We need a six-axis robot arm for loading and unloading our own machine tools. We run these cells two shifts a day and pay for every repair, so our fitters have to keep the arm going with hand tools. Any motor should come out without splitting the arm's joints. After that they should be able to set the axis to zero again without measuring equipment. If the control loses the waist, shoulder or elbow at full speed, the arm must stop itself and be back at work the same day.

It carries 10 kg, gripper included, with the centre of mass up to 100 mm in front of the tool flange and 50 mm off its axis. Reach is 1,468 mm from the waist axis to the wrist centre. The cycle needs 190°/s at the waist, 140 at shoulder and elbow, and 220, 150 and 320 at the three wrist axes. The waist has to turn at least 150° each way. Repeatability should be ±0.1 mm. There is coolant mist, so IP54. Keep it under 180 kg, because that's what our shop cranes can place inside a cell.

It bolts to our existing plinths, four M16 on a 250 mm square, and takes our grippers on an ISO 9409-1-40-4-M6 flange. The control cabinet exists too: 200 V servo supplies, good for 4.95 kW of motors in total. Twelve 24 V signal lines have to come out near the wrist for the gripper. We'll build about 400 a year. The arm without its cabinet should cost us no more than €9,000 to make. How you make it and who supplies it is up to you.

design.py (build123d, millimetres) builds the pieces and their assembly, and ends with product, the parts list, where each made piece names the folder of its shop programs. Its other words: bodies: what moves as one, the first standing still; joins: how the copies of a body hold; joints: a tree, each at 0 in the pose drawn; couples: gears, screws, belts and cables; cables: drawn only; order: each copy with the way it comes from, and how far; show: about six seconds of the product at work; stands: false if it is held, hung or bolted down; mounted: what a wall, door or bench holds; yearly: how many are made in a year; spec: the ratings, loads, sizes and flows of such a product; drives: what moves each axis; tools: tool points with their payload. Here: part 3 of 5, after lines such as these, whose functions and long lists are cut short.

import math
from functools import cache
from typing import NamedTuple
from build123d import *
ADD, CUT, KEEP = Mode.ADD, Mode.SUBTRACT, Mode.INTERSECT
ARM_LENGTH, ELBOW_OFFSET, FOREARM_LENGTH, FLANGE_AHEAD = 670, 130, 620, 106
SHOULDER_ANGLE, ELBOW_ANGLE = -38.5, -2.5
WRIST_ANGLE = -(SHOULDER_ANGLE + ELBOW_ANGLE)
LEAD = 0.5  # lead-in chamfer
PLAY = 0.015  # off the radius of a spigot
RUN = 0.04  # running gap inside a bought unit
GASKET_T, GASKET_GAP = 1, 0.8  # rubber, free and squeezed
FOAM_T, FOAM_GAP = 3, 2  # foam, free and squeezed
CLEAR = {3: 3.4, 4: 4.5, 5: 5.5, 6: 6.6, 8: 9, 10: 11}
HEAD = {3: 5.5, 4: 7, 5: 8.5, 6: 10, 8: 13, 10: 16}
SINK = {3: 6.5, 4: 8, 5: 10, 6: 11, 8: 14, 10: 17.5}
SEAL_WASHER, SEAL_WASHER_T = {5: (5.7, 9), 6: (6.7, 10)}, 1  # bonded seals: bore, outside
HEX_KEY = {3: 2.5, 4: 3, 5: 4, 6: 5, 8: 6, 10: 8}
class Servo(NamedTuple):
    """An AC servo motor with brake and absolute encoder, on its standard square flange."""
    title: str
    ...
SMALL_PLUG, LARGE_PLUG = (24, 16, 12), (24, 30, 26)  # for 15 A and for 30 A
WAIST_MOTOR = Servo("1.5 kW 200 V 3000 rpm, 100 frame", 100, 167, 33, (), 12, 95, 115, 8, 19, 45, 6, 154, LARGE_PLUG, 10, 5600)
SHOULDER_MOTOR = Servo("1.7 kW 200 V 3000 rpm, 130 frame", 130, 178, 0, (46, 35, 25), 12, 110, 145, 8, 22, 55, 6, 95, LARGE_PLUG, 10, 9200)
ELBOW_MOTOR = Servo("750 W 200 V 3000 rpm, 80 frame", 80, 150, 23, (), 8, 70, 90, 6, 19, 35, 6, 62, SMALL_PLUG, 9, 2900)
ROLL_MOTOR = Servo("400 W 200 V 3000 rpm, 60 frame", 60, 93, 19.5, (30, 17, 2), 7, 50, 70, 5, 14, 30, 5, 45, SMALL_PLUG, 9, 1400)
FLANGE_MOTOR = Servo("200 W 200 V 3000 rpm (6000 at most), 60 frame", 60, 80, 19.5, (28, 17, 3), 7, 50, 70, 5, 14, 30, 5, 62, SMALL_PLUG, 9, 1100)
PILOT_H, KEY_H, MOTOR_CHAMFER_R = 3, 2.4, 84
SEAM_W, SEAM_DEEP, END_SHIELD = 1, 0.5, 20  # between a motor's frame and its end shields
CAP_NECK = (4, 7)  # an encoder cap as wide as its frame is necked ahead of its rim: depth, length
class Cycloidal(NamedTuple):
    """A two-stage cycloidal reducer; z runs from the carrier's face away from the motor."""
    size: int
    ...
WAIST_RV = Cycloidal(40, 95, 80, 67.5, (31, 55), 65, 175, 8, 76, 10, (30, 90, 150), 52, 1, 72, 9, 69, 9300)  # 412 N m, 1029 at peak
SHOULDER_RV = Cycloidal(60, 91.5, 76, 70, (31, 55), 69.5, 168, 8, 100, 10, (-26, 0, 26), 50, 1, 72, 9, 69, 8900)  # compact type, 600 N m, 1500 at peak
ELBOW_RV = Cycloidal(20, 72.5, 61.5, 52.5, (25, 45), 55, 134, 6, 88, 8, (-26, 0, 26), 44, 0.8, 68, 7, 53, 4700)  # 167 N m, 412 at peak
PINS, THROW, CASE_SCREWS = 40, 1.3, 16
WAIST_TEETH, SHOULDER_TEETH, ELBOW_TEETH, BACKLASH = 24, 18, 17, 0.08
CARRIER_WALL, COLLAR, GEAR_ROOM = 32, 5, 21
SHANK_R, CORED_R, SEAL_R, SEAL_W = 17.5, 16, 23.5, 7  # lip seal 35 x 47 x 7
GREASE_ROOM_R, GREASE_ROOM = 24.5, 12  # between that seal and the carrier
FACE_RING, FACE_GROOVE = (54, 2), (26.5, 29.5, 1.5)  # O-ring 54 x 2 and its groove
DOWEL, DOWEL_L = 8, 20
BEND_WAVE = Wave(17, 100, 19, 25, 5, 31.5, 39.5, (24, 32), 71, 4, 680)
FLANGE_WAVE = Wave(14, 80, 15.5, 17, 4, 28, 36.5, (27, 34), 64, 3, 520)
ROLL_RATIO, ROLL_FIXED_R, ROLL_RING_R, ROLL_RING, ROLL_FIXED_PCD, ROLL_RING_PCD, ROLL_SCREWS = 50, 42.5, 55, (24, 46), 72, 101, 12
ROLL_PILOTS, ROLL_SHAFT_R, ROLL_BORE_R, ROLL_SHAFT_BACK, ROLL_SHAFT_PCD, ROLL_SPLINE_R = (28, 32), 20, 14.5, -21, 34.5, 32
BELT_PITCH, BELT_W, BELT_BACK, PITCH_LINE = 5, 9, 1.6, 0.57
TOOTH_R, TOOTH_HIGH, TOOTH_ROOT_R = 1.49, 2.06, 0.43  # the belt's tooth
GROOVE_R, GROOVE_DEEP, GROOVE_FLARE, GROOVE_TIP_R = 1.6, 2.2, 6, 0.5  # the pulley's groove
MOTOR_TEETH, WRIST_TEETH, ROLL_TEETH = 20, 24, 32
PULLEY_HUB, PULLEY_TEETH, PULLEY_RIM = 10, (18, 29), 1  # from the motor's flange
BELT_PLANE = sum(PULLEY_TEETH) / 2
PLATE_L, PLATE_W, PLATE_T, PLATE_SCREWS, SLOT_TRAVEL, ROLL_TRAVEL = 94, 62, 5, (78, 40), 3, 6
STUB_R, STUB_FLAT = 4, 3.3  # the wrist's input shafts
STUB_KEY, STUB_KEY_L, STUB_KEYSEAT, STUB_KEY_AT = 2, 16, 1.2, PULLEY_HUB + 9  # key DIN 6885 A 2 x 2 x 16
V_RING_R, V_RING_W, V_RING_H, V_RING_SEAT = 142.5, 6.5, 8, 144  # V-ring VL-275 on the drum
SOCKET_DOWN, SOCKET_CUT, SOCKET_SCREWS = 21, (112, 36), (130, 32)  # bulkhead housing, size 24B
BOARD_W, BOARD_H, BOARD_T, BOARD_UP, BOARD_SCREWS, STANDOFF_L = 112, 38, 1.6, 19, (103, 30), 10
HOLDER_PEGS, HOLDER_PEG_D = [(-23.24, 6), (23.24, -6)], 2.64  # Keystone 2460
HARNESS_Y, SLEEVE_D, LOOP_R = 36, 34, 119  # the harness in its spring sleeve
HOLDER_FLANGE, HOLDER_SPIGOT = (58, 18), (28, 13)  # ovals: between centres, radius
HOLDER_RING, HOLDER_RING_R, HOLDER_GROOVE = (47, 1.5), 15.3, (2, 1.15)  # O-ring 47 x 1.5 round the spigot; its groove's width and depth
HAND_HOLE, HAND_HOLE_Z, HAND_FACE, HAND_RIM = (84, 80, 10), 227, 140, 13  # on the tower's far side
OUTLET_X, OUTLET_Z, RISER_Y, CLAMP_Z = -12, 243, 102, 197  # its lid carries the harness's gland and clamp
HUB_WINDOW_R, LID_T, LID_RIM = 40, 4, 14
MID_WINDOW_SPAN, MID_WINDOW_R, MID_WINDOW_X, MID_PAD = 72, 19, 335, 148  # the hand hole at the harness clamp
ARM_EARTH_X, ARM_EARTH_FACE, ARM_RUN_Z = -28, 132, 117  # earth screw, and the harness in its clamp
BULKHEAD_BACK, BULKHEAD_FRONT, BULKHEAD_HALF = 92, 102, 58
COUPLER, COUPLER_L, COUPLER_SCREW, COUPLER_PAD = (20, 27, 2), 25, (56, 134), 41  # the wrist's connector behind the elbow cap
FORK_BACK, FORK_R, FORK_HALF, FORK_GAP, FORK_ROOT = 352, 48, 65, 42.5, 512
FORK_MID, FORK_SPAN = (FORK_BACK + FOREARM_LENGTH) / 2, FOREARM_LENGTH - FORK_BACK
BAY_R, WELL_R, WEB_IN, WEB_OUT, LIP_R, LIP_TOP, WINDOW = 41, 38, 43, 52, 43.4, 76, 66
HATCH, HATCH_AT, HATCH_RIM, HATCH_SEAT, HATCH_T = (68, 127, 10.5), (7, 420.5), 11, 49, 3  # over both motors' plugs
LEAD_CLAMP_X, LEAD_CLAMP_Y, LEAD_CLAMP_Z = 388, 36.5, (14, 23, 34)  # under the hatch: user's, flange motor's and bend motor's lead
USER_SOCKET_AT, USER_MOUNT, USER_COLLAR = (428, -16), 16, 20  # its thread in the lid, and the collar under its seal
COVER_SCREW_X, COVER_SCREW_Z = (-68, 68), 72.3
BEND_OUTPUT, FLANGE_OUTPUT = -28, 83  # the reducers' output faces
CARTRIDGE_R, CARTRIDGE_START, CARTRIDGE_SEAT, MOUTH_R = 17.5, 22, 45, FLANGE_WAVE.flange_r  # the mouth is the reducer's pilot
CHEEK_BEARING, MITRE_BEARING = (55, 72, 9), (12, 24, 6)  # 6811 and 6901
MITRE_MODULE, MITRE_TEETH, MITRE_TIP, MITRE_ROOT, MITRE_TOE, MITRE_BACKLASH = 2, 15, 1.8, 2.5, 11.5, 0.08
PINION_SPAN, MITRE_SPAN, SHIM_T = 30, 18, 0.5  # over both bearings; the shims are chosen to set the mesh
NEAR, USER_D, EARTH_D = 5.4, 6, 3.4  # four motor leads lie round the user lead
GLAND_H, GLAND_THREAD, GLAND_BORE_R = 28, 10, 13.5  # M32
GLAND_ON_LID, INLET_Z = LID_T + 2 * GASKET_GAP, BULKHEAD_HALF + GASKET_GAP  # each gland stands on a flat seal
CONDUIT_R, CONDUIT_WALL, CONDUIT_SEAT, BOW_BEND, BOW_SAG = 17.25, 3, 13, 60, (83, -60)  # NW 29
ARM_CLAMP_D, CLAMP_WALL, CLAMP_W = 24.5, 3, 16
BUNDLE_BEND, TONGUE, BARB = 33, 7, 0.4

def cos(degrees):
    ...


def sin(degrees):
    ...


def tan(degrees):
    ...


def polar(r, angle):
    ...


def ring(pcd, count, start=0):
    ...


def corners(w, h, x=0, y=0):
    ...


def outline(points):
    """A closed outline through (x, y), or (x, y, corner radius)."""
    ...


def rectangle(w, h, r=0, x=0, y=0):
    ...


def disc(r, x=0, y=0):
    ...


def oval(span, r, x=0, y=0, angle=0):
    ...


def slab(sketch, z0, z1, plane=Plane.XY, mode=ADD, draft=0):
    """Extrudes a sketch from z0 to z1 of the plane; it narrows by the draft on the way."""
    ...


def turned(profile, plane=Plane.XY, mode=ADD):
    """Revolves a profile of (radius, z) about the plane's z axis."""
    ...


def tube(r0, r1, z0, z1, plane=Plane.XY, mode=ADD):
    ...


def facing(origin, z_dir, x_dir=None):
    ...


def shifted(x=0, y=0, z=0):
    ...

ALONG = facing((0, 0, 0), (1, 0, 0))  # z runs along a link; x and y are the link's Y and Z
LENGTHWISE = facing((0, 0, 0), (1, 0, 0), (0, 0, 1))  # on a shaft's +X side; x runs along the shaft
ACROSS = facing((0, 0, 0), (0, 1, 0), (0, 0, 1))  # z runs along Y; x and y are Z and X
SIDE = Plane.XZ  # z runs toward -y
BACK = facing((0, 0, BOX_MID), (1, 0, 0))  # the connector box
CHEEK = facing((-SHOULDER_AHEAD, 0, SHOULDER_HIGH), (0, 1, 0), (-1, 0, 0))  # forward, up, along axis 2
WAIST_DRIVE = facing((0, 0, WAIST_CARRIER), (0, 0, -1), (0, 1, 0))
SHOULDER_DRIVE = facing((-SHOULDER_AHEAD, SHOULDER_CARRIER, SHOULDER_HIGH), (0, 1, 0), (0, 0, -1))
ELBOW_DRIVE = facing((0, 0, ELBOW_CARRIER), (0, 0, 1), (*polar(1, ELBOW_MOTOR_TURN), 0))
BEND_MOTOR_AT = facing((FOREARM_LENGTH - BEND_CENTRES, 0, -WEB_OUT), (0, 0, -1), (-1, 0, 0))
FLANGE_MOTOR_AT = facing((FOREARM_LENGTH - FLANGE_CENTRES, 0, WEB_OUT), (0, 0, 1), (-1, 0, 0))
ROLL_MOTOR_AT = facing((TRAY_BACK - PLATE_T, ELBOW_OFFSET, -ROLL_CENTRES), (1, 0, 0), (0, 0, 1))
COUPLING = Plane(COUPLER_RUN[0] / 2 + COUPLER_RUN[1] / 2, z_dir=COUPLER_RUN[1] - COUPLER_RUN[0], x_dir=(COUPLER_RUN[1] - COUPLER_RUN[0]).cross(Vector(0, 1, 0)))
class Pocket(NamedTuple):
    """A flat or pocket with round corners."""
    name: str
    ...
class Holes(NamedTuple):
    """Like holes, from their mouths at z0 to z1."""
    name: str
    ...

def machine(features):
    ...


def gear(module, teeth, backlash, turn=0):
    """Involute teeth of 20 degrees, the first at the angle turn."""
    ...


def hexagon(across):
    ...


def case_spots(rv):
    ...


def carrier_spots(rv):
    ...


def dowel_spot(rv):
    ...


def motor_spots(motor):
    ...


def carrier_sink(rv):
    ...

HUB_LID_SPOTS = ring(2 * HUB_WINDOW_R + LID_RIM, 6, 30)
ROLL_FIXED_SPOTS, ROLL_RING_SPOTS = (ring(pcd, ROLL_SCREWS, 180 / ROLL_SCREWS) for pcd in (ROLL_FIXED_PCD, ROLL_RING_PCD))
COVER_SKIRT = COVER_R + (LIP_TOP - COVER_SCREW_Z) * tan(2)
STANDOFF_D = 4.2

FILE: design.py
# ================================================================ gears and pulleys
class InputGear(NamedTuple):
    """The long pinion of a cycloidal reducer; z runs from its motor's flange."""
    motor: Servo
    reducer: Cycloidal
    teeth: int
    screw: int
    start: float

    @property
    def end(self):
        return CARRIER_WALL + self.reducer.length + 12

    @property
    def tip_r(self):
        return self.reducer.module * (self.teeth + 2) / 2

    @property
    def stem_r(self):
        return math.floor(self.reducer.module * (self.teeth - 2.5) * 2 - 0.5) / 4

    @property
    def key_r(self):
        return self.motor.shaft / 2 + KEY_H + 0.4

    @property
    def outside(self):
        neck = self.motor.shaft_l + 6
        return [(SHANK_R - LEAD, self.start), (SHANK_R, self.start + LEAD), (SHANK_R, neck - 3), (SHANK_R - 1.5, neck), (self.stem_r + 2, neck + 2), (self.stem_r, neck + 4),
                (self.stem_r, self.end - GEAR_FACE), (self.tip_r, self.end - GEAR_FACE), (self.tip_r, self.end - LEAD), (self.tip_r - LEAD, self.end)]


GEAR_FACE, KEY_RELIEF = 11, 3
WAIST_GEAR = InputGear(WAIST_MOTOR, WAIST_RV, WAIST_TEETH, 6, 14)
SHOULDER_GEAR = InputGear(SHOULDER_MOTOR, SHOULDER_RV, SHOULDER_TEETH, 6, 14)
ELBOW_GEAR = InputGear(ELBOW_MOTOR, ELBOW_RV, ELBOW_TEETH, 5, 12)


def input_gear(g):
    bore, floor, hole = g.motor.shaft / 2, g.motor.shaft_l, CLEAR[g.screw] / 2
    with BuildPart() as pinion:
        turned(g.outside + [(hole, g.end), (hole, floor), (g.key_r + 0.2, floor), (g.key_r + 0.2, floor - KEY_RELIEF), (bore, floor - KEY_RELIEF), (bore, g.start + LEAD), (bore + LEAD, g.start)])
        slab(rectangle(g.key_r, g.motor.key, 0, g.key_r / 2), g.start, floor - KEY_RELIEF, mode=CUT)
        with BuildSketch(mode=Mode.PRIVATE) as gaps:
            Circle(g.tip_r + 1)
            add(gear(g.reducer.module, g.teeth, BACKLASH), mode=CUT)
        slab(gaps.sketch, g.end - GEAR_FACE, g.end, mode=CUT)
    return pinion.part


def make_waist_input_gear():
    return input_gear(WAIST_GEAR)


def make_shoulder_input_gear():
    return input_gear(SHOULDER_GEAR)


def make_elbow_input_gear():
    return input_gear(ELBOW_GEAR)


MITRE_R = MITRE_MODULE * MITRE_TEETH / 2
MITRE_CONE = MITRE_R / sin(45)
MITRE_ROOT_ANGLE, MITRE_TIP_ANGLE = (45 + math.degrees(math.atan(h / MITRE_CONE)) for h in (-MITRE_ROOT, MITRE_TIP))


def mitre_flank(cone):
    """A point of a gap's flank, a spherical involute, on the plane square to the pitch line at unit distance: (across, outward)."""
    base = math.asin(sin(45) * cos(20))

    def roll(angle):
        angle = max(math.radians(angle), base)
        return math.acos(min(math.cos(angle) / math.cos(base), 1)) / math.sin(base) - math.acos(min(math.tan(base) / math.tan(angle), 1))

    half = math.pi / (2 * MITRE_TEETH) + MITRE_BACKLASH / (2 * MITRE_R) + roll(cone) - roll(45)
    x, y, z = sin(cone) * math.cos(half), sin(cone) * math.sin(half), cos(cone)
    return y / ((x + z) * sin(45)), (x - z) / (x + z)


def mitre_gap():
    """One tooth gap on the +x side; all its lines run to the apex."""
    sections = []
    for away in (0.6 * MITRE_CONE, 1.1 * MITRE_CONE):
        low, flank = mitre_flank(MITRE_ROOT_ANGLE), [mitre_flank(a) for a in (42, 46.5, MITRE_TIP_ANGLE + 1)]
        with BuildSketch(mode=Mode.PRIVATE) as section:
            with BuildLine():
                for side in (1, -1):
                    ThreePointArc([(side * u * away, v * away) for u, v in flank])
                (u, v), (top_u, top_v) = flank[0], flank[-1]
                ThreePointArc((u * away, v * away), (0, low[1] * away), (-u * away, v * away))
                Line((top_u * away, top_v * away), (-top_u * away, top_v * away))
            make_face()
        sections.append(Plane((away * sin(45), 0, away * cos(45)), (0, -1, 0), (sin(45), 0, cos(45))) * section.sketch)
    with BuildPart(mode=Mode.PRIVATE) as gap:
        loft(sections, ruled=True)
    return gap.part


def mitre_profile(span, end):
    """The blank of a mitre gear on its shaft, from the toe; z runs from the apex."""
    tip, back, seat = MITRE_TIP * sin(45), 3.2 * sin(45), MITRE_BEARING[0] / 2
    nut = CARTRIDGE_START + span
    return [(MITRE_TOE * tan(MITRE_TIP_ANGLE), MITRE_TOE), (MITRE_R + tip, MITRE_R - tip), (MITRE_R - back, MITRE_R + back), (MITRE_R - back, CARTRIDGE_START - 2),
            (seat + 1.7, CARTRIDGE_START - 2), (seat + 1.7, CARTRIDGE_START - SHIM_T), (seat, CARTRIDGE_START - SHIM_T), (seat, nut - 1.8), (seat - 0.3, nut - 1.5),
            (4.4, nut - 1.5), (4.4, nut), (5, nut), (5, nut + 5.4), (4.4, nut + 6), (STUB_R - 0.01, nut + 6), (STUB_R - 0.01, end - LEAD), (STUB_R - LEAD, end)]


CAM_FACE, CAM_WALL, END_SCREW = FLANGE_OUTPUT - FLANGE_WAVE.flange[1] + 9, 2.5, 4  # the wave generator of axis 6 is screwed to its shaft's end
PINION_END, MITRE_END, MITRE_FLAT, CENTRE_HOLE = WEB_OUT + PULLEY_TEETH[1], CAM_FACE - CAM_WALL, 8.5, 2
PINION_KEYSEAT = Pocket("keyseat", LENGTHWISE, STUB_KEY_L, STUB_KEY, STUB_KEY / 2, STUB_R, STUB_R - STUB_KEYSEAT, (WEB_OUT + STUB_KEY_AT, 0))
MITRE_JIG = [Holes("end screw", Plane.XY, [(0, 0)], END_SCREW, MITRE_END, MITRE_END - 9, "tapped")]


def mitre_shaft(span, end):
    with BuildPart(mode=Mode.PRIVATE) as shaft:
        turned([(0, MITRE_TOE), *mitre_profile(span, end), (CENTRE_HOLE * tan(30), end), (0, end - CENTRE_HOLE)])
        gap = mitre_gap()
        add([Rot(0, 0, 360 * k / MITRE_TEETH) * gap for k in range(MITRE_TEETH)], mode=CUT)
    return shaft.part


def make_mitre_pinion():
    with BuildPart() as pinion:
        add(mitre_shaft(PINION_SPAN, PINION_END))
        machine([PINION_KEYSEAT])
    return pinion.part


def make_mitre_gear():
    with BuildPart() as mitre:
        add(mitre_shaft(MITRE_SPAN, MITRE_END))
        slab(rectangle(2, 2 * STUB_R, 0, STUB_FLAT + 1), MITRE_END - MITRE_FLAT, MITRE_END, mode=CUT)
        machine(MITRE_JIG)
    return mitre.part


def pulley_r(teeth):
    return round(teeth * BELT_PITCH / (2 * math.pi) - PITCH_LINE, 2)


def groove_side(teeth, out=0):
    """Half of the groove on +x, or a line that keeps out away from it: bottom, both ends of the flank, and start of the land."""
    r, flank, across = pulley_r(teeth), Vector(polar(1, GROOVE_FLARE)), Vector(polar(1, 90 + GROOVE_FLARE))
    centre = Vector(r - GROOVE_DEEP + GROOVE_R, 0)
    beside = centre.dot(across) + GROOVE_R + GROOVE_TIP_R
    tip = across * beside + flank * math.sqrt((r - GROOVE_TIP_R) ** 2 - beside ** 2)
    return centre - (GROOVE_R - out, 0), centre + across * (GROOVE_R - out), tip - across * (GROOVE_TIP_R + out), tip.normalized() * (r + out)


def belt_grooves(teeth, z0, z1):
    """HTD 5M: a round bottom, flared flanks and rounded tips."""
    bottom, *side = groove_side(teeth)
    with BuildSketch(mode=Mode.PRIVATE) as toothed:
        with BuildLine():
            for k in range(teeth):
                left, right = ([Vector(p.X, way * p.Y).rotate(Axis.Z, 360 * k / teeth) for p in side] for way in (1, -1))
                ThreePointArc(right[0], bottom.rotate(Axis.Z, 360 * k / teeth), left[0])
                for start, end, land in (left, right):
                    Line(start, end)
                    TangentArc(end, land, tangent=end - start)
                ThreePointArc(left[2], polar(pulley_r(teeth), 360 * (k + 0.5) / teeth), right[2].rotate(Axis.Z, 360 / teeth))
        make_face()
    slab(disc(pulley_r(teeth) + 1) - toothed.sketch, z0, z1, mode=CUT)


HUB_R, SET_SCREW_Z, RIM_OVER = 12.5, PULLEY_HUB + 4, 2.5
MOTOR_KEY_R = ROLL_MOTOR.shaft / 2 + KEY_H + 0.2
STUB_KEY_TOP = STUB_R - STUB_KEYSEAT + STUB_KEY
STUB_KEYWAY = STUB_KEY_TOP + 0.2
MOTOR_PULLEY = [(HUB_R - LEAD, PULLEY_HUB), (HUB_R, PULLEY_HUB + LEAD), (HUB_R, PULLEY_TEETH[0]), (pulley_r(MOTOR_TEETH), PULLEY_TEETH[0]), (pulley_r(MOTOR_TEETH), PULLEY_TEETH[1]),
                (pulley_r(MOTOR_TEETH) + RIM_OVER, PULLEY_TEETH[1]), (pulley_r(MOTOR_TEETH) + RIM_OVER, PULLEY_TEETH[1] + PULLEY_RIM)]
WRIST_PULLEY = [(HUB_R - LEAD, PULLEY_HUB), (HUB_R, PULLEY_HUB + LEAD), (HUB_R, PULLEY_TEETH[0] - PULLEY_RIM), (pulley_r(WRIST_TEETH) + RIM_OVER, PULLEY_TEETH[0] - PULLEY_RIM),
                (pulley_r(WRIST_TEETH) + RIM_OVER, PULLEY_TEETH[0]), (pulley_r(WRIST_TEETH), PULLEY_TEETH[0]), (pulley_r(WRIST_TEETH), PULLEY_TEETH[1])]
ROLL_PULLEY = [(pulley_r(ROLL_TEETH) + RIM_OVER, PULLEY_TEETH[0] - PULLEY_RIM), (pulley_r(ROLL_TEETH) + RIM_OVER, PULLEY_TEETH[0]), (pulley_r(ROLL_TEETH), PULLEY_TEETH[0]), (pulley_r(ROLL_TEETH), PULLEY_TEETH[1])]
ROLL_PULLEY_WEB = BULKHEAD_FRONT + ROLL_SHAFT_BACK - ROLL_MOTOR_AT.origin.X
MOTOR_PULLEY_JIG = [Holes("set screw", ACROSS, [(SET_SCREW_Z, 0)], 4, HUB_R, 0, "tapped through")]
WRIST_PULLEY_JIG = [Holes("set screw", ALONG, [(0, SET_SCREW_Z)], 4, HUB_R, 0, "tapped through")]
ROLL_PULLEY_CUTS = [Holes("screws", Plane.XY, ring(ROLL_SHAFT_PCD, 6), CLEAR[3], ROLL_PULLEY_WEB, PULLEY_TEETH[0] - PULLEY_RIM)]


def make_motor_pulley():
    """Its rim lies outside the belt, and the driven pulley's inside."""
    bore = ROLL_MOTOR.shaft / 2
    with BuildPart() as pulley:
        turned(MOTOR_PULLEY + [(bore, PULLEY_TEETH[1] + PULLEY_RIM), (bore, PULLEY_HUB + LEAD), (bore + LEAD, PULLEY_HUB)])
        belt_grooves(MOTOR_TEETH, *PULLEY_TEETH)
        slab(rectangle(MOTOR_KEY_R, ROLL_MOTOR.key, 0, MOTOR_KEY_R / 2), PULLEY_HUB, PULLEY_TEETH[1] + PULLEY_RIM, mode=CUT)
        machine(MOTOR_PULLEY_JIG)
    return pulley.part


def make_wrist_pulley():
    with BuildPart() as pulley:
        turned(WRIST_PULLEY + [(STUB_R, PULLEY_TEETH[1]), (STUB_R, PULLEY_HUB + LEAD), (STUB_R + LEAD, PULLEY_HUB)])
        belt_grooves(WRIST_TEETH, *PULLEY_TEETH)
        slab(rectangle(STUB_KEYWAY, STUB_KEY, 0, STUB_KEYWAY / 2), PULLEY_HUB, PULLEY_TEETH[1], mode=CUT)
        machine(WRIST_PULLEY_JIG)
    return pulley.part


def make_roll_pulley():
    end = PULLEY_TEETH[1]
    with BuildPart() as pulley:
        turned(ROLL_PULLEY + [(ROLL_SHAFT_R + LEAD, end), (ROLL_SHAFT_R, end - LEAD), (ROLL_SHAFT_R, ROLL_PULLEY_WEB), (ROLL_BORE_R, ROLL_PULLEY_WEB), (ROLL_BORE_R, PULLEY_TEETH[0] - PULLEY_RIM)])
        belt_grooves(ROLL_TEETH, *PULLEY_TEETH)
        machine(ROLL_PULLEY_CUTS)
    return pulley.part


def belt_tooth():
    """It stands on the x axis and points to -y."""
    centre = Vector(0, TOOTH_R - TOOTH_HIGH)
    half = math.sqrt((TOOTH_R + TOOTH_ROOT_R) ** 2 - (centre.Y + TOOTH_ROOT_R) ** 2)
    roots = [centre + (Vector(side * half, -TOOTH_ROOT_R) - centre).normalized() * TOOTH_R for side in (1, -1)]
    with BuildSketch(mode=Mode.PRIVATE) as tooth:
        with BuildLine():
            ThreePointArc(roots[0], (0, -TOOTH_HIGH), roots[1])
            for side, root in zip((1, -1), roots):
                TangentArc((side * half, 0), root, tangent=(-side, 0))
            Polyline((half, 0), (half, BELT_BACK / 2), (-half, BELT_BACK / 2), (-half, 0))
        make_face()
    return tooth.sketch


def make_belt(teeth, centres):
    """From a motor pulley at the origin to a larger one on +x. The teeth are drawn on the free runs only."""
    small, large = pulley_r(MOTOR_TEETH), pulley_r(teeth)
    lean = math.degrees(math.asin((large - small) / centres))

    def loop(out):
        ends = [[Vector(x, 0) + Vector(polar(r + out, side * (90 + lean))) for side in (1, -1)] for x, r in ((0, small), (centres, large))]
        with BuildSketch(mode=Mode.PRIVATE) as sketch:
            with BuildLine():
                ThreePointArc(ends[0][0], (-small - out, 0), ends[0][1])
                ThreePointArc(ends[1][0], (centres + large + out, 0), ends[1][1])
                for a, b in zip(*ends):
                    Line(a, b)
            make_face()
        return sketch.sketch

    with BuildSketch(mode=Mode.PRIVATE) as band:
        add(loop(BELT_BACK))
        add(loop(0), mode=CUT)
        for side in (1, -1):
            start = Vector(polar(small, side * (90 + lean)))
            with Locations([start + Vector(polar(s, side * lean)) for s in range(15, round(centres) - 15, BELT_PITCH)]):
                add(belt_tooth(), rotation=side * lean + 90 * (1 - side))
    with BuildPart() as belt:
        slab(band.sketch, BELT_PLANE - BELT_W / 2, BELT_PLANE + BELT_W / 2)
    return belt.part


# ================================================================ bought units
def motor_zones(m):
    """Where windings, brake and encoder end behind the flange, and the radius of the brake's room."""
    end = m.length + (m.cap[1] if m.cap else 0)
    return -0.52 * end, -0.72 * end, 6 - end, 0.36 * m.frame


def tongue(start, end, wide):
    """The side view of a socket's tongue; the plug's latches catch behind its barbs."""
    side = [(start, wide / 2), (end - 2, wide / 2), (end - 2, wide / 2 + BARB), (end, wide / 2 - BARB)]
    return outline(side + [(x, -y) for x, y in side[::-1]])


def make_motor_stator(m):
    """Frame, windings, end shields and encoder cap; z = 0 is the flange, and the socket stands on +x."""
    windings, brake, encoder, room = motor_zones(m)
    half, journal, gap = m.frame / 2, m.shaft / 2 + 1 + RUN, 0.22 * m.frame + 0.5
    with BuildPart() as stator:
        slab(rectangle(m.frame, m.frame, 3), 0, -m.length)
        if m.notch:
            for spot in corners(2 * m.frame, 2 * m.frame):
                slab(rectangle(2 * (m.frame - m.notch), 2 * (m.frame - m.notch), 4, *spot), -m.flange, -m.length, mode=CUT)
        else:
            tube(0, MOTOR_CHAMFER_R, 0, -m.length, mode=KEEP)
            machine([Holes("key ways", Plane.XY, motor_spots(m), SINK[m.screw], -m.length, -m.flange)])
        machine([Holes("flange holes", Plane.XY, motor_spots(m), CLEAR[m.screw], 0, -m.flange)])
        turned([(0, 0), (m.pilot / 2 - PLAY, 0), (m.pilot / 2 - PLAY, PILOT_H - LEAD), (m.pilot / 2 - LEAD, PILOT_H), (0, PILOT_H)])
        if m.cap:
            r, high, edge = m.cap
            deep, long = CAP_NECK
            neck = [(r - deep, -m.length), (r - deep, -m.length - long), (r, -m.length - long - 2)] if r == half else [(r, -m.length)]
            turned([(0, -m.length), *neck, (r, -m.length - high, edge), (0, -m.length - high)])
        for z in (m.flange, m.length - END_SHIELD):
            slab(rectangle(m.frame + 2, m.frame + 2) - rectangle(m.frame - 2 * SEAM_DEEP, m.frame - 2 * SEAM_DEEP), -z, -z - SEAM_W, mode=CUT)
        if m is WAIST_MOTOR:  # wiring duct
            slab(rectangle(34, 9, 2, -24, -half - 3.5), -m.flange - 12, -m.length + 12)
        long, wide, high = m.plug
        slab(tongue(half - 1, half + TONGUE, wide - 6), long / 2 - 5 - m.socket, 5 - long / 2 - m.socket)
        back = 0.22 * m.frame
        turned([(0, PILOT_H), (journal, PILOT_H), (journal, -m.flange), (gap, -m.flange), (gap, windings), (journal, windings), (journal, windings - 8), (room, windings - 8), (room, brake),
                (journal, brake), (journal, brake - 4), (back + 3, brake - 4), (back + 3, encoder), (0, encoder)], mode=CUT)
    return stator.part


def make_motor_rotor(m):
    windings, brake, encoder, _ = motor_zones(m)
    r, journal, magnets = m.shaft / 2 - 0.005, m.shaft / 2 + 1, 0.22 * m.frame
    with BuildPart() as rotor:
        turned([(0, m.shaft_l), (r - LEAD, m.shaft_l), (r, m.shaft_l - LEAD), (r, PILOT_H), (journal, PILOT_H), (journal, -m.flange - RUN), (magnets, -m.flange - RUN), (magnets, windings + RUN),
                (journal, windings + RUN), (journal, brake - 4), (4, brake - 4), (4, encoder + 3), (0, encoder + 3)])
        slab(oval(12, m.key / 2 - 0.01, m.shaft_l - 13), 0, m.shaft / 2 + KEY_H, facing((0, 0, 0), (1, 0, 0), (0, 0, 1)))
        machine(shaft_thread(m))
    return rotor.part


def shaft_thread(m):
    return [Holes("shaft end", Plane.XY, [(0, 0)], 6 if m.frame > 80 else 5, m.shaft_l, m.shaft_l - 19, "tapped")] * (m.frame > 60)


def make_motor_brake(m):
    windings, brake, _, room = motor_zones(m)
    with BuildPart() as coil:
        tube(m.shaft / 2 + 1.5, room - 1, windings - 8, brake + 2)
    return coil.part


def make_motor_encoder(m):
    _, brake, encoder, _ = motor_zones(m)
    with BuildPart() as head:
        tube(4.3, 0.22 * m.frame + 1, brake - 4, encoder + 2)
    return head.part


def make_motor_plug(long, wide, high):
    """A keyed, latching plug for power, brake and encoder; x = 0 is the motor's side."""
    with BuildPart() as plug:
        slab(outline([(0, -wide / 2), (high, -wide / 2, 2.5), (high, wide / 2, 2.5), (0, wide / 2)]), -long / 2, long / 2)
        slab(tongue(0, TONGUE, wide - 6), 5 - long / 2, long / 2 - 5, mode=CUT)
    return plug.part


COUPLER_THREAD = [Holes("screw", Plane.XY, [COUPLER_SCREW], 5, COUPLER_PAD, COUPLER_PAD - 9, "tapped through")]
MATING = Plane(COUPLING.from_local_coords((2.5, 0, 0)), COUPLING.z_dir, COUPLING.x_dir)  # x runs along the leads


def make_wrist_socket():
    """Ends the arm's harness, and stands on a foot; its contacts aren't drawn."""
    (deep, wide, r), (x, y) = COUPLER, COUPLER_SCREW
    with BuildPart() as socket:
        slab(rectangle(deep, wide, r, 2.5), -COUPLER_L / 2, 0, COUPLING)
        slab(tongue(-1, TONGUE, wide - 5), 2 - deep / 2, deep / 2 - 2, MATING)
        foot = [(x + 6, COUPLER_PAD), (x - 6, COUPLER_PAD), (x - 11, 29), (x - 6, 24), (x + 6, COUPLER_PAD - 8)]
        slab(outline(foot), -y - 6, 6 - y, SIDE)
        machine(COUPLER_THREAD)
    return socket.part


def make_wrist_plug():
    deep, wide, r = COUPLER
    with BuildPart() as plug:
        slab(rectangle(deep, wide, r, 2.5), 0, COUPLER_L / 2, COUPLING)
        slab(tongue(0, TONGUE, wide - 5), 2 - deep / 2, deep / 2 - 2, MATING, CUT)
    return plug.part


def case_threads(rv):
    return [Holes("carrier screws", Plane.XY, carrier_spots(rv), rv.carrier_screw, 0, 1.75 * rv.carrier_screw, "tapped")]


def make_reducer_case(rv):
    """Pin ring with both main bearings and the output seal."""
    c, (front, back), (low, high), body = rv.carrier_r, rv.flange, rv.discs, rv.body_r - PLAY
    land = c - 3 + RUN
    with BuildPart() as case:
        turned([(c + 0.3, COLLAR + 2), (body, COLLAR + 2), (body, front), (rv.flange_r, front), (rv.flange_r, back), (body, back), (body, back + 3.5), (body - 1.6, back + 3.5), (body - 1.6, back + 6.2),
                (body, back + 6.2), (body, rv.length - 1), (body - 1, rv.length), (c + 2, rv.length), (c + 1, rv.length + 0.9), (c - 7, rv.length + 0.9), (c - 7, rv.length + 0.2), (c + 0.3, rv.length + 0.2),
                (c + 0.3, rv.length - 5 - RUN), (land, rv.length - 5 - RUN), (land, high + 1), (c + 1, high + 1),
                (c + 1, low - 1), (land, low - 1), (land, 10 + RUN), (c + 0.3, 10 + RUN)])
        machine([Holes("screws", Plane.XY, case_spots(rv), CLEAR[rv.case_screw], front, back)])
    return case.part


def pillars(rv, more=0):
    return [oval(0.5 * rv.crank_at, 0.25 * rv.crank_at + more, 0, side * 1.1 * rv.crank_at) for side in (1, -1)]


def make_reducer_carrier(rv):
    c, bore = rv.carrier_r - PLAY, SHANK_R + 1
    with BuildPart() as carrier:
        turned([(bore, 0), (c - LEAD, 0), (c, LEAD), (c, 10), (rv.carrier_r - 3, 10), (rv.carrier_r - 3, rv.discs[0]), (bore, rv.discs[0])])
        turned([(bore, rv.discs[1]), (rv.carrier_r - 3, rv.discs[1]), (rv.carrier_r - 3, rv.length - 5), (c, rv.length - 5), (c, rv.length), (bore, rv.length)])
        for pillar in pillars(rv):
            slab(pillar, *rv.discs)
        machine([*case_threads(rv), Holes("cranks", Plane.XY, ring(2 * rv.crank_at, 2), 2 * (rv.crank_r + RUN), rv.length, rv.discs[0] - 8 - RUN),
                 Holes("dowel", Plane.XY, dowel_spot(rv), DOWEL, 0, DOWEL_L / 2)])
    return carrier.part


def make_reducer_disc(rv):
    """One of the two discs, thrown toward +x; its lobes aren't drawn."""
    thick = (rv.discs[1] - rv.discs[0]) / 2 - 0.2
    with BuildPart() as wheel:
        slab(disc(rv.carrier_r - 2, THROW), 0, thick)
        holes = [disc(SHANK_R + 1), *pillars(rv, 2 * THROW), *[disc(rv.crank_r + 2 + 2 * THROW, *spot) for spot in ring(2 * rv.crank_at, 2)]]
        for hole in holes:
            slab(hole, 0, thick, mode=CUT)
    return wheel.part


def make_reducer_crank(g):
    """A crankshaft with its two eccentrics and its spur gear."""
    rv, teeth = g.reducer, g.reducer.teeth - g.teeth
    low, high = rv.discs
    with BuildPart() as crank:
        tube(0, rv.crank_r, low - 8, rv.length + 2)
        slab(disc(rv.crank_r + 2, THROW), low + RUN, (low + high) / 2)
        slab(disc(rv.crank_r + 2, -THROW), (low + high) / 2, high - RUN)
        slab(gear(rv.module, teeth, BACKLASH, 180 + 180 / teeth), rv.length + 2, rv.length + 11)
    return crank.part


def wave_threads(w):
    return [Holes("output screws", Plane.XY, ring(w.output_pcd, 6, 30 * (w is BEND_WAVE)), w.output_screw, 0, 9, "tapped")]


def make_wave_case(w):
    """Circular spline and the outer ring of the crossed-roller bearing."""
    front, back = w.flange
    nose, shaft = (2, STUB_R + 1 + RUN) if w is BEND_WAVE else (3, 9.5)
    race, body, rim = w.output_r + RUN, w.body_r - PLAY, w.flange_r - PLAY
    with BuildPart() as case:
        turned([(race, nose), (body - LEAD, nose), (body, nose + LEAD), (body, front), (rim, front), (rim, back - 0.3), (rim - 0.3, back), (shaft, back), (shaft, back - 2), (w.output_r + 2.5, back - 2),
                (w.output_r + 2.5, 12), (race, 12), (race, 11 + RUN), (race + 4, 11 + RUN), (race + 4, 5 - RUN), (race, 5 - RUN)])
        machine([Holes("screws", Plane.XY, ring(w.case_pcd, 8, 22.5), CLEAR[w.case_screw], front, back)])
    return case.part


def make_wave_output(w):
    """Inner ring of the bearing, with the flexspline's cup."""
    r, mouth = w.output_r - PLAY, w.flange[1] - 3
    with BuildPart() as output:
        turned([(0, 0), (r - 0.3, 0), (r, 0.3), (r, 5), (r + 4, 5), (r + 4, 11), (r, 11), (r, 13), (r + 2.2, 13), (r + 2.2, mouth), (r + 1.4, mouth), (r + 1.4, 14), (0, 14)])
        machine(wave_threads(w))
        if w is FLANGE_WAVE:  # the wave generator's screw goes in through here
            Hole(SINK[END_SCREW] / 2)
    return output.part


def make_wave_generator(w):
    back, r = w.flange[1], w.output_r + 1.3
    with BuildPart() as cam:
        if w is BEND_WAVE:  # on its own input shaft
            end = WEB_OUT + PULLEY_TEETH[1] + BEND_OUTPUT
            turned([(0, back - 9), (r, back - 9), (r, back - 3), (STUB_R + 4, back - 3), (STUB_R + 4, back - 2 - RUN), (STUB_R + 1, back - 2 - RUN), (STUB_R + 1, back + RUN), (STUB_R + 4, back + RUN),
                    (STUB_R + 4, back + 2), (STUB_R - 0.01, back + 2), (STUB_R - 0.01, end), (0, end)])
            slab(oval(STUB_KEY_L - STUB_KEY, STUB_KEY / 2, WEB_OUT + BEND_OUTPUT + STUB_KEY_AT), 0, STUB_KEY_TOP, LENGTHWISE)
        else:  # with a flatted bore, whose floor is screwed to the end of the mitre gear's shaft
            face, floor, hub, hole = FLANGE_OUTPUT - CAM_FACE, FLANGE_OUTPUT - MITRE_END, back + 1.5, CLEAR[END_SCREW] / 2
            turned([(hole, face), (r, face), (r, back - 3), (9, back - 3), (9, hub), (STUB_R, hub), (STUB_R, floor), (hole, floor)])
            slab(rectangle(2, 6, 0, STUB_FLAT + 1.02), floor, hub)
    return cam.part


ROLL_FIXED_THREADS = [Holes("screws", Plane.XY, ROLL_FIXED_SPOTS, 4, 0, 10, "tapped")]
ROLL_SHAFT_THREADS = [Holes("pulley screws", Plane.XY, ring(ROLL_SHAFT_PCD, 6), 3, ROLL_SHAFT_BACK, ROLL_SHAFT_BACK + 7, "tapped")]


def make_roll_reducer_case():
    """Circular spline and inner ring of the crossed-roller bearing."""
    shaft, pilot, r, back, spline = ROLL_SHAFT_R + RUN, ROLL_PILOTS[0] - PLAY, ROLL_FIXED_R, ROLL_RING[0], ROLL_SPLINE_R + 0.3
    with BuildPart() as case:
        turned([(shaft, -4), (pilot - LEAD, -4), (pilot, LEAD - 4), (pilot, 0), (r, 0), (r, back - 0.5), (r - 3, back - 0.5), (r - 3, back + 5), (r, back + 5), (r, back + 13),
                (r - 3, back + 13), (r - 3, back + 15), (spline, back + 15), (spline, 4), (shaft, 4)])
        machine(ROLL_FIXED_THREADS)
    return case.part


def make_roll_reducer_output():
    """Outer ring of the bearing, with the hat-shaped flexspline."""
    (back, front), race, pilot, shaft, spline = ROLL_RING, ROLL_FIXED_R - 3 + RUN, ROLL_PILOTS[1] - PLAY, ROLL_SHAFT_R + RUN, ROLL_SPLINE_R
    with BuildPart() as output:
        turned([(race, back), (ROLL_RING_R, back), (ROLL_RING_R, front), (pilot, front), (pilot, front + 4 - LEAD), (pilot - LEAD, front + 4), (shaft, front + 4), (shaft, front - 4),
                (spline - 0.8, front - 4), (spline - 0.8, 5), (spline, 5), (spline, back + 16), (race, back + 16), (race, back + 13 + RUN), (race + 3, back + 13 + RUN),
                (race + 3, back + 5 - RUN), (race, back + 5 - RUN)])
        machine([Holes("screws", Plane.XY, ROLL_RING_SPOTS, CLEAR[4], back, front)])
    return output.part


def make_roll_wave_generator():
    r, hub, cam, front = ROLL_SHAFT_R - 0.01, ROLL_SHAFT_R + 3, ROLL_SPLINE_R - 0.9, ROLL_RING[1]
    with BuildPart() as shaft:
        turned([(ROLL_BORE_R, ROLL_SHAFT_BACK), (r, ROLL_SHAFT_BACK), (r, 4 + RUN), (hub, 4 + RUN), (hub, 6), (cam, 6), (cam, 13), (hub, 13), (hub, front - 4 - RUN), (r, front - 4 - RUN),
                (r, front + 4), (ROLL_BORE_R, front + 4)])
        machine(ROLL_SHAFT_THREADS)
    return shaft.part


# ================================================================ standard parts
def make_cap_screw(size, length):
    r, head, tip = size / 2, HEAD[size] / 2, min(0.12 * size, 0.6)
    with BuildPart() as screw:
        turned([(0, -length), (r - tip, -length), (r, tip - length), (r, 0), (head, 0), (head, 0.9 * size), (0.9 * head, size), (0, size)])
        slab(hexagon(HEX_KEY[size]), 0.45 * size, size, mode=CUT)
    return screw.part


def make_sunk_screw(length):
    with BuildPart() as screw:
        turned([(0, -length), (1.15, -length), (1.5, 0.3 - length), (1.5, -1.86), (3.36, 0), (0, 0)])
        slab(hexagon(2), -1.3, 0, mode=CUT)
    return screw.part


def make_set_screw(size, length):
    r, tip = size / 2, min(0.12 * size, 0.6)
    with BuildPart() as screw:
        turned([(0, -length), (r - tip, -length), (r, tip - length), (r, 0), (0, 0)])
        slab(hexagon(size / 2), -0.39 * length, 0, mode=CUT)
    return screw.part


def make_sleeve(bore, outside, length):
    with BuildPart() as sleeve:
        tube(bore / 2, outside / 2, 0, length)
    return sleeve.part


STANDOFF_THREAD = [Holes("screw", Plane.XY, [(0, 0)], 3, STANDOFF_L, STANDOFF_L - 6, "tapped")]


def make_standoff():
    with BuildPart() as standoff:
        tube(0, STANDOFF_D / 2 + 0.02, 0, STANDOFF_L)
        machine(STANDOFF_THREAD)
    return standoff.part


CLAMPS = {  # bore, and how far its foot is from its middle
    "Harness clamp": (SLEEVE_D, HAND_FACE + GASKET_GAP - RISER_Y),
    "Arm clamp": (ARM_CLAMP_D, MID_PAD + GASKET_GAP - ARM_RUN_Z),
}


def clamp_thread(bore, foot):
    return [Holes("screw", ACROSS, [(0, 0)], 5, foot, max(foot - 10, bore / 2 - 0.5), "tapped through")]


def make_clamp(bore, foot):
    """Snaps shut round the harness; its hinge and catch aren't drawn."""
    with BuildPart() as clamp:
        slab(disc(bore / 2 + CLAMP_WALL), -CLAMP_W / 2, CLAMP_W / 2)
        slab(rectangle(12, foot, 0, 0, foot / 2), -CLAMP_W / 2, CLAMP_W / 2)
        Hole(bore / 2)
        machine(clamp_thread(bore, foot))
    return clamp.part


WRIST_LEADS = (USER_D, FLANGE_MOTOR.cable, ROLL_MOTOR.cable)
LEAD_CLAMP_FOOT = HATCH_SEAT + GASKET_GAP
LEAD_CLAMP_THREAD = [Holes("screw", ACROSS, [(LEAD_CLAMP_Z[1], LEAD_CLAMP_X)], 5, LEAD_CLAMP_FOOT, LEAD_CLAMP_FOOT - 7.5, "tapped through")]


def make_lead_clamp():
    """Snaps shut over the wrist's three leads, side by side; its hinge and catch aren't drawn."""
    low, (near, _, far) = LEAD_CLAMP_Y - 6, LEAD_CLAMP_Z
    with BuildPart() as clamp:
        slab(rectangle(LEAD_CLAMP_FOOT - low, far - near + 13, 1.5, (LEAD_CLAMP_FOOT + low) / 2, (near + far) / 2), LEAD_CLAMP_X - CLAMP_W / 2, LEAD_CLAMP_X + CLAMP_W / 2, ALONG)
        for z, d in zip(LEAD_CLAMP_Z, WRIST_LEADS):
            slab(disc(d / 2, LEAD_CLAMP_Y, z), LEAD_CLAMP_X - CLAMP_W, LEAD_CLAMP_X + CLAMP_W, ALONG, CUT)
        machine(LEAD_CLAMP_THREAD)
    return clamp.part


def make_key():
    with BuildPart() as key:
        slab(oval(STUB_KEY_L - STUB_KEY, STUB_KEY / 2), 0, STUB_KEY)
    return key.part


def make_locknut():
    with BuildPart() as nut:
        turned([(5, 0), (7.5, 0), (9, 0.9), (9, 5.2), (5, 5.2)])
        for spot in ring(18, 4):
            slab(rectangle(3, 3, 0, *spot), 0, 5.2, mode=CUT)
    return nut.part


def make_o_ring(bore, cord):
    with BuildPart() as o_ring:
        Torus((bore + cord) / 2, cord / 2)
    return o_ring.part


def make_holder_o_ring():
    """As it lies in its oval groove."""
    with BuildPart() as o_ring:
        with BuildSketch(facing((0, HOLDER_RING_R, 0), (1, 0, 0))):
            Circle(HOLDER_RING[1] / 2)
        sweep(path=oval(HOLDER_SPIGOT[0], HOLDER_RING_R).wire())
    return o_ring.part


def make_lip_seal(bore, outside, width):
    r, rim = bore / 2, outside / 2
    with BuildPart() as seal:
        turned([(rim, 0, 0.4), (rim, width, 0.4), (rim - 1.5, width), (rim - 1.5, 1.5), (r + 2.5, 1.5), (r + 2, width - 1), (r + 0.8, width - 1), (r, width - 2), (r, width - 2.5), (r + 1, 0)])
    return seal.part

def make_v_ring():
    """Stretched onto the drum; its lip is bent 0.5 further by the face that it runs on."""
    r, lip, top = V_RING_R - 0.3, V_RING_R + V_RING_W, V_RING_H + 0.5
    with BuildPart() as v_ring:
        turned([(r, 0), (lip - 2, 0), (lip, 3.5), (r + 2.5, 4), (lip, top - 1), (lip - 0.8, top), (r, 4.8)])
    return v_ring.part


def race_r(bearing):
    return bearing[0] / 2 + 0.16 * (bearing[1] - bearing[0])


def make_inner_ring(bearing):
    r, race, width = bearing[0] / 2, race_r(bearing), bearing[2]
    with BuildPart() as inner:
        turned([(r, 0, 0.3), (race, 0), (race, width), (r, width, 0.3)])
    return inner.part


def make_outer_ring(bearing):
    """With the balls and both seals."""
    r, rim, width = race_r(bearing) + 0.05, bearing[1] / 2, bearing[2]
    land = rim - (race_r(bearing) - bearing[0] / 2)
    with BuildPart() as outer:
        turned([(r, 0.3), (land, 0.3), (land, 0), (rim, 0, 0.3), (rim, width, 0.3), (land, width), (land, width - 0.3), (r, width - 0.3)])
    return outer.part


GLAND_R, CLAW = 20.5, (GLAND_H - 4, GLAND_H - 2)
GLAND_STUB = [(GLAND_BORE_R, 2 - GLAND_THREAD), (GLAND_BORE_R + 1, -GLAND_THREAD), (16, -GLAND_THREAD), (16, 4)]
CONDUIT_SOCKET = [(GLAND_R, 4.5), (GLAND_R, GLAND_H, 1.5), (CONDUIT_R + 0.3, GLAND_H), (CONDUIT_R - 0.4, CLAW[1]), (CONDUIT_R - 0.4, CLAW[0]), (CONDUIT_R + RUN, CLAW[0]),
                  (CONDUIT_R + RUN, CONDUIT_SEAT), (GLAND_BORE_R, CONDUIT_SEAT)]


def gland_body(top):
    with BuildPart() as gland:
        slab(hexagon(36) - disc(15), 0, 4)
        turned(GLAND_STUB + top)
    return gland.part


def make_harness_gland():
    """Its claw latches in a corrugation of the conduit; the harness is free to twist in its bore."""
    return gland_body([(16, 4.5), *CONDUIT_SOCKET])


def make_swivel_gland():
    return gland_body([(16, 8), (17.5, 8), (17.5, 11), (GLAND_BORE_R, 11)])


def make_swivel_socket():
    """Turns on the gland's collar, so that the conduit stays still."""
    with BuildPart() as socket:
        turned([*CONDUIT_SOCKET, (GLAND_BORE_R, 11 + RUN), (17.5 + RUN, 11 + RUN), (17.5 + RUN, 8 - RUN), (16 + RUN, 8 - RUN), (16 + RUN, 4.5)])
    return socket.part


def make_gland_nut(thread, across, high):
    with BuildPart() as nut:
        slab(hexagon(across), 0, high)
        Hole(thread / 2)
    return nut.part


def make_conduit(span, rise, *sag):
    """From a gland at the origin, by way of sag, to one that stands span away and rise higher. Only the corrugations that latch are drawn."""
    top = rise + GLAND_H + BOW_BEND
    with BuildPart() as conduit:
        with BuildLine():
            FilletPolyline((0, 0, CONDUIT_SEAT), *[(*spot, top) for spot in ((0, 0), *sag, (span, 0))], (span, 0, rise + CONDUIT_SEAT), radius=BOW_BEND)
        with BuildSketch(Plane.XY.offset(CONDUIT_SEAT)):
            Circle(CONDUIT_R)
            Circle(CONDUIT_R - CONDUIT_WALL, mode=CUT)
        sweep()
        for end in (Plane.XY, shifted(span, 0, rise)):
            tube(CONDUIT_R - 1, CONDUIT_R + 1, CLAW[0] - 0.1, GLAND_H - 0.5, end, CUT)
    return conduit.part


def make_grommet(bore, outside, length, head):
    """As sold: a rim larger than its hole, a web, and a sleeve on the sheath. The slit that lets it round the lead isn't drawn."""
    r, rim, sleeve, web = outside / 2, 3, 2, 3
    hollow = [(bore / 2 + sleeve, -length), (bore / 2 + sleeve, -web), (r - rim, -web), (r - rim, -length)]
    with BuildPart() as grommet:
        turned([(bore / 2, -length), *hollow, (r - 1, -length), (r, 1 - length), (r, 0), *([(r + 1.4, 0), (r + 1.4, 2), (bore / 2, 2)] if head else [(bore / 2, 0)])])
    return grommet.part


def make_buffer(r, high, stud):
    with BuildPart() as buffer:
        turned([(0, -1.6 * stud), (stud / 2, -1.6 * stud), (stud / 2, 0), (r, 0), (r - 0.5, high, 2), (0, high)])
    return buffer.part


SOCKET_BACK, SOCKET_FLANGE, SOCKET_FLANGE_T = -14, (140, 43, 4), 5


def make_bulkhead_socket():
    with BuildPart() as socket:
        slab(rectangle(*SOCKET_FLANGE), 0, SOCKET_FLANGE_T)
        slab(rectangle(120, 43, 4), SOCKET_FLANGE_T, 27)
        slab(rectangle(SOCKET_CUT[0] - 2, SOCKET_CUT[1] - 2, 3), SOCKET_BACK, 0)
        slab(rectangle(109, 33, 3), 14, 27, mode=CUT)
        for side in (1, -1):  # the jaws of its strain relief
            slab(rectangle(2, SLEEVE_D - 6, 0, HARNESS_Y + side * (SLEEVE_D / 2 + 1)), SOCKET_BACK, SOCKET_BACK - 14)
        with Locations(*corners(*SOCKET_SCREWS)):
            Hole(CLEAR[4] / 2)
    return socket.part


def make_socket_gasket():
    with BuildPart() as gasket:
        slab(rectangle(*SOCKET_FLANGE), 0, GASKET_T)
        slab(rectangle(*SOCKET_CUT, 2), 0, GASKET_T, mode=CUT)
        with Locations(*corners(*SOCKET_SCREWS)):
            Hole(CLEAR[4] / 2)
    return gasket.part


USER_BODY, USER_THREAD = 14, 10
USER_PORT, USER_PORT_PITCH, USER_PORT_FLOOR, USER_INSERT = 12, 1, 2, 8  # female M12 x 1, A-coded, IEC 61076-2-101


def make_user_socket():
    """It is put through the lid from inside, and is slim enough to pass the cable tube. Its key and contacts aren't drawn."""
    collar, mount = USER_COLLAR / 2, USER_MOUNT / 2
    with BuildPart() as socket:
        turned([(0, -USER_BODY), (7, -USER_BODY), (7, -2), (collar, -2), (collar, 0), (mount, 0), (mount, USER_THREAD), (0, USER_THREAD)])
        slab(hexagon(17), -2, -5)
        tube(USER_INSERT / 2, USER_PORT / 2, USER_PORT_FLOOR, USER_THREAD, mode=CUT)
    return socket.part


def make_cell_holder():
    with BuildPart() as holder:
        slab(rectangle(57, 16.5, 1), 0, 11)
        tube(0, 7.15, -25.15, 25.15, facing((0, 0, 8.5), (1, 0, 0)), CUT)
        for spot in HOLDER_PEGS:
            slab(disc(1.2, *spot), 0, -BOARD_T)
    return holder.part


def make_cell():
    with BuildPart() as cell:
        turned([(0, 0), (7.15, 0, 0.4), (7.15, 49.1, 0.4), (2.55, 49.1), (2.55, 50.3), (0, 50.3)])
    return cell.part


def make_ring_lug():
    with BuildPart() as lug:
        slab(disc(5), 0, 1)
        slab(rectangle(5, 8, 0, 0, 7), 0, 1)
        tube(0, 2.5, 9, 18, facing((0, 0, 2.5), (0, 1, 0)))
        Hole(2.65)
    return lug.part


# ================================================================ where everything goes, and in which order
FIXED = Location()
ARM = CHEEK.location * Rot(0, 0, 90 - SHOULDER_ANGLE)
ELBOW = ARM * Pos(ARM_LENGTH, 0, 0) * Rot(0, 0, -90 - ELBOW_ANGLE)
FORE = ELBOW * Pos(0, ELBOW_OFFSET, 0)
WRIST = FORE * Pos(FOREARM_LENGTH, 0, 0) * Rot(0, 0, -WRIST_ANGLE)
OVER = Rot(180, 0, 0)
PLACES, BODIES, JOINS, JOINTS, COUPLES, SCREWS = {}, {"base": []}, [], [], [], {}


def point(frame, *at):
    return [round(v, 4) for v in (frame * Pos(*at)).position]


def heading(frame, x=0, y=0, z=0):
    return [round(v, 6) for v in ((frame * Pos(x, y, z)).position - frame.position).normalized()]


def fit(piece, body, *places):
    """Enters copies of a piece, and gives their names."""
    had = PLACES.setdefault(piece, [])
    names = [f"{piece}-{len(had) + k + 1}" for k in range(len(places))]
    had += places
    BODIES.setdefault(body, []).extend(names)
    return names


def put(names, frame, way=1, travel=60):
    """A step of the order: the copies come in along the frame's z axis, from the side way."""
    return {"put": names, "from": heading(frame, z=way), "travel": travel}


def eased(step, *moves):
    """The same step, by several straight moves from its place outward."""
    return {"put": step["put"], "path": [[round(v * far, 3) for v in way] for way, far in moves]}


def aside(group, steps, frame, way=1, travel=150):
    return [{"group": group, "steps": steps}, put(["@" + group], frame, way, travel)]


def screws(size, length, body, frame, spots, z, side=1):
    """Cap screws whose heads bear at z and face that side of the frame."""
    piece = f"Screw M{size}x{length}"
    SCREWS[piece] = size, length
    return put(fit(piece, body, *[frame * Pos(*spot, z) * (FIXED if side > 0 else OVER) for spot in spots]), frame, side, length + 5)


def hinge(name, on, moves, frame, **more):
    JOINTS.append({"name": name, "type": "hinge", "on": on, "moves": moves, "at": point(frame, 0, 0, 0), "axis": heading(frame, z=1), **more})


MOTORS = {"Waist": WAIST_MOTOR, "Shoulder": SHOULDER_MOTOR, "Elbow": ELBOW_MOTOR, "400 W": ROLL_MOTOR, "200 W": FLANGE_MOTOR}
DRIVEN_BY, PLUGS = {}, {}


def servo(joint, kind, body, frame):
    m, rotor = MOTORS[kind], joint + " rotor"
    parts = [fit(f"{kind} motor {part}", rotor if part == "rotor" else body, frame)[0] for part in ("stator", "rotor", "brake", "encoder")]
    hinge(rotor, body, rotor, frame)
    DRIVEN_BY[joint], PLUGS[joint] = parts[:2], frame * Pos(m.frame / 2 + m.plug[2] / 2, 0, -m.socket)
    return {"put": parts}


def plug_in(joint, kind, body):
    """The plug of a motor that is already in place."""
    m, frame = MOTORS[kind], PLUGS[joint]
    copy = fit("Large plug" if m.plug == LARGE_PLUG else "Small plug", body, frame * Pos(-m.plug[2] / 2, 0, 0))
    JOINS.append([*copy, DRIVEN_BY[joint][0], "snap"])
    return put(copy, frame * Rot(0, 90, 0), 1, TONGUE + 2)


def grommet(piece, body, link, frame, travel=15):
    return put(pressed(fit(piece, body, frame), link), frame, 1, travel)


def reducer(joint, g, case_body, case, carrier_body, carrier, turns, free=()):
    """Bolts a cycloidal reducer to its seat; turns is +1 if the joint turns its carrier about +z, and the holes in free get no screw yet."""
    rv, title, cranks = g.reducer, joint.capitalize(), []
    for k, spot in enumerate(ring(2 * rv.crank_at, 2), 1):
        crank = f"{joint} crank {k}"
        cranks += fit(f"{title} reducer crank", crank, carrier * Pos(*spot))
        hinge(crank, carrier_body, crank, carrier * Pos(*spot, rv.discs[1]))
    shell = fit(f"{title} reducer case", case_body, case)
    unit = shell + fit(f"{title} reducer O-ring", case_body, case * Pos(0, 0, rv.flange[1] + 4.85)) + fit(f"{title} reducer carrier", carrier_body, carrier) + cranks
    discs = fit(f"{title} reducer disc", carrier_body, carrier * Pos(0, 0, rv.discs[0]), carrier * Pos(0, 0, sum(rv.discs) / 2 + 0.2) * Rot(0, 0, 180))
    pinion, spur = f"{title} input gear-1", rv.teeth - g.teeth
    COUPLES.extend([
        {"follows": f"{joint} crank 1", "drive": joint, "ratio": -PINS * turns, "between": [cranks[0], (shell if turns > 0 else discs)[0]], "unit": True},
        {"follows": f"{joint} rotor", "drive": f"{joint} crank 1", "ratio": -spur / g.teeth, "between": [pinion, cranks[0]]},
        {"follows": f"{joint} crank 2", "drive": f"{joint} rotor", "ratio": -g.teeth / spur, "between": [cranks[1], pinion]},
    ])
    dowel = fit("Dowel", carrier_body, carrier * Pos(*dowel_spot(rv)[0], -DOWEL_L / 2))
    spots = [spot for k, spot in enumerate(case_spots(rv)) if k not in free]
    return [put(unit + discs, case, -1, 120), screws(rv.case_screw, 5 * rv.case_screw, case_body, case, spots, rv.flange[0], -1), put(dowel, carrier, -1, 15)]


def carrier_seals(body, carrier):
    seal = fit("Input seal", body, carrier * Pos(0, 0, -GREASE_ROOM - SEAL_W))
    o_ring = fit("Carrier O-ring", body, carrier * Pos(0, 0, -FACE_GROOVE[2] / 2))
    return seal, o_ring


def main_drive(joint, g, body, carrier):
    """Bolts a link to the carrier, then eases the motor with its input gear into mesh."""
    rv, m, flange = g.reducer, g.motor, carrier * Pos(0, 0, -CARRIER_WALL)
    return [
        screws(rv.carrier_screw, 30, body, flange, carrier_spots(rv), carrier_sink(rv)[1], -1),
        *aside(joint + " motor", [
            servo(joint, joint.capitalize(), body, flange),
            put(fit(f"{joint.capitalize()} input gear", joint + " rotor", flange), flange),
            inserted(f"Seal washer M{g.screw}", joint + " rotor", flange * Pos(0, 0, g.end)),  # keeps the grease out of the gear's bore
            screws(g.screw, 10 * math.ceil((g.end - m.shaft_l + 1.5 * g.screw) / 10), joint + " rotor", flange, [(0, 0)], g.end + SEAL_WASHER_T),
        ], flange, -1, 200),
        screws(m.screw, 25 if m.screw == 8 else 20, body, flange, motor_spots(m), -m.flange, -1),
        plug_in(joint, joint.capitalize(), body),
    ]


def belt_motor(joint, kind, body, flange, plate, slots, turn=0):
    """A servo on its slotted plate, with its pulley; turn clocks its socket."""
    rotor, motor = joint + " rotor", flange * Rot(0, 0, turn)
    set_screw = motor * Pos(0, 0, SET_SCREW_Z) * Rot(-90, 0, 0)
    bench = [
        servo(joint, kind, body, motor),
        put(fit(plate, body, flange), flange, 1, 40),
        screws(5, 12, body, flange, motor_spots(ROLL_MOTOR), -ROLL_MOTOR.flange, -1),
        put(fit("Motor pulley", rotor, motor), flange, 1, 30),
        put(fit("Pulley set screw", rotor, set_screw * Pos(0, 0, ROLL_MOTOR.shaft / 2 + 6)), set_screw, 1, 10),
    ]
    side = -1 if joint == "forearm roll" else 1
    face = PLATE_T * (side > 0)
    washers = fit("Washer", body, *[flange * Pos(*spot, face - 0.8 * (side < 0)) for spot in slots])
    return [*aside(joint + " motor", bench, flange, side, 160), put(washers, flange, side, 20), screws(4, 12, body, flange, slots, face + 0.8 * side, side), plug_in(joint, kind, body)]


def belt(joint, piece, body, frame, driven, pulley):
    copy = fit(piece, body, frame)
    COUPLES.append({"follows": joint + " rotor", "drive": driven, "between": [BODIES[joint + " rotor"][1], pulley], "belt": copy[0]})
    return {"put": copy, "in_place": "threaded"}  # an endless belt, slipped over its pulleys while the motor is slid in on its slots


def wrist_pulley(body, frame):
    set_screw = frame * Pos(0, 0, SET_SCREW_Z) * Rot(0, 90, 0)
    return [put(fit("Wrist pulley", body, frame), frame, 1, 30), put(fit("Pulley set screw", body, set_screw * Pos(0, 0, STUB_KEY_TOP + 6)), set_screw, 1, 12)]


def mitre_bearings(body, frame, piece, spacer, span):
    """Two bearings and their spacer into a cartridge, then the gear's shim and shaft; the locknut clamps the inner rings alone."""
    first, last, steps = CARTRIDGE_START, CARTRIDGE_START + span - MITRE_BEARING[2], []
    for z, side in ((first, -1), (last, 1)):
        rings = fit("Mitre bearing outer ring", "wrist", frame * Pos(0, 0, z)) + fit("Mitre bearing inner ring", body, frame * Pos(0, 0, z))
        steps.append(put(rings, frame, side, 20))
    steps.insert(1, inserted(spacer, body, frame * Pos(0, 0, first + MITRE_BEARING[2]), 40))
    steps.append(put(fit("Mitre shim", body, frame * Pos(0, 0, first - SHIM_T)), frame, -1, 10))
    return steps + [put(fit(piece, body, frame), frame, -1, 70), put(fit("Locknut", body, frame * Pos(0, 0, first + span)), frame, 1, 35)]


def pressed(names, into):
    JOINS.extend([name, into, "press"] for name in names)
    return names


def wave(size, w, frame, case_body, output_body, cam_body):
    return fit(f"{size} reducer case", case_body, frame) + fit(f"{size} reducer flexspline", output_body, frame) + fit(f"{size} wave generator", cam_body, frame)


def clamp_screw(body, seat, length):
    """The screw of a harness clamp, on its seal washer."""
    return [inserted("Seal washer M5", body, seat), screws(5, length, body, seat, [(0, 0)], SEAL_WASHER_T)]


def lid_steps(piece, body, frame, spots, name, fittings):
    """A lid goes on its gasket with the fittings that it carries."""
    gasket = inserted(f"{piece} gasket", body, frame * Pos(0, 0, (GASKET_GAP - GASKET_T) / 2))
    bench = [{"put": fit(f"{piece} lid", body, frame * Pos(0, 0, GASKET_GAP))}, *fittings]
    return [gasket, *aside(name, bench, frame, 1, 80), screws(5, 12, body, frame, spots, GASKET_GAP + LID_T)]


def gland_seal(body, gland):
    return inserted("Gland seal", body, gland * Pos(0, 0, -(GASKET_GAP + GASKET_T) / 2))


def hub_lid(plane, far, still):
    """It carries a swivel gland, whose socket stays with the link still."""
    frame = ARM * plane.location * Pos(0, 0, far)
    under, top = frame * Pos(0, 0, GASKET_GAP), frame * Pos(0, 0, GLAND_ON_LID)
    gland = [gland_seal("upper arm", top), put(fit("Swivel gland", "upper arm", top) + fit("Swivel socket", still, top), frame, 1, 20), inserted("Gland nut", "upper arm", under * OVER)]
    return lid_steps("Hub", "upper arm", frame, HUB_LID_SPOTS, f"{still} lid", gland)


def conduit(piece, body, frame, gland, swivel):
    (copy,) = fit(piece, body, frame)
    JOINS.extend([copy, end, "snap"] for end in (gland, swivel))
    return put([copy], frame, 1, 30)


def oval_cover(side):
    frame = FORE * Pos(FORK_MID, 0, 0) * (FIXED if side > 0 else OVER)
    steps = [put(fit("Cover gasket", "forearm", frame * Pos(0, 0, FORK_HALF + (FOAM_GAP - FOAM_T) / 2)), frame, 1, 30), put(fit("Oval cover", "forearm", frame), frame, 1, 30)]
    for edge in (1, -1):
        heads = [frame * Pos(x, edge * (COVER_SKIRT - 0.09), COVER_SCREW_Z) * Rot(-90 * edge, 0, 0) for x in COVER_SCREW_X]
        steps.append(put(fit("Cover screw", "forearm", *heads), heads[0], 1, 12))
    return steps


def plugged(body, link, *ports):
    return [inserted("Grease plug", body, link * f.plane.location * Pos(0, 0, f.z0 - 2)) for f in ports]


def inserted(piece, body, frame, travel=20):
    return put(fit(piece, body, frame), frame, 1, travel)


REAR, WAIST, SHOULDER, ELBOW_AT = BACK.location, WAIST_DRIVE.location, SHOULDER_DRIVE.location, ELBOW * ELBOW_DRIVE.location
ROLL_AT, ROLL_UNIT = FORE * ALONG.location, FORE * ALONG.location * Pos(0, 0, BULKHEAD_FRONT)
ROLL_FLANGE, BEND_FLANGE, FLANGE_FLANGE = ELBOW * ROLL_MOTOR_AT.location, FORE * BEND_MOTOR_AT.location, FORE * FLANGE_MOTOR_AT.location
ROLL_PULLEY_AT = ROLL_AT * Pos(0, 0, ROLL_MOTOR_AT.origin.X)
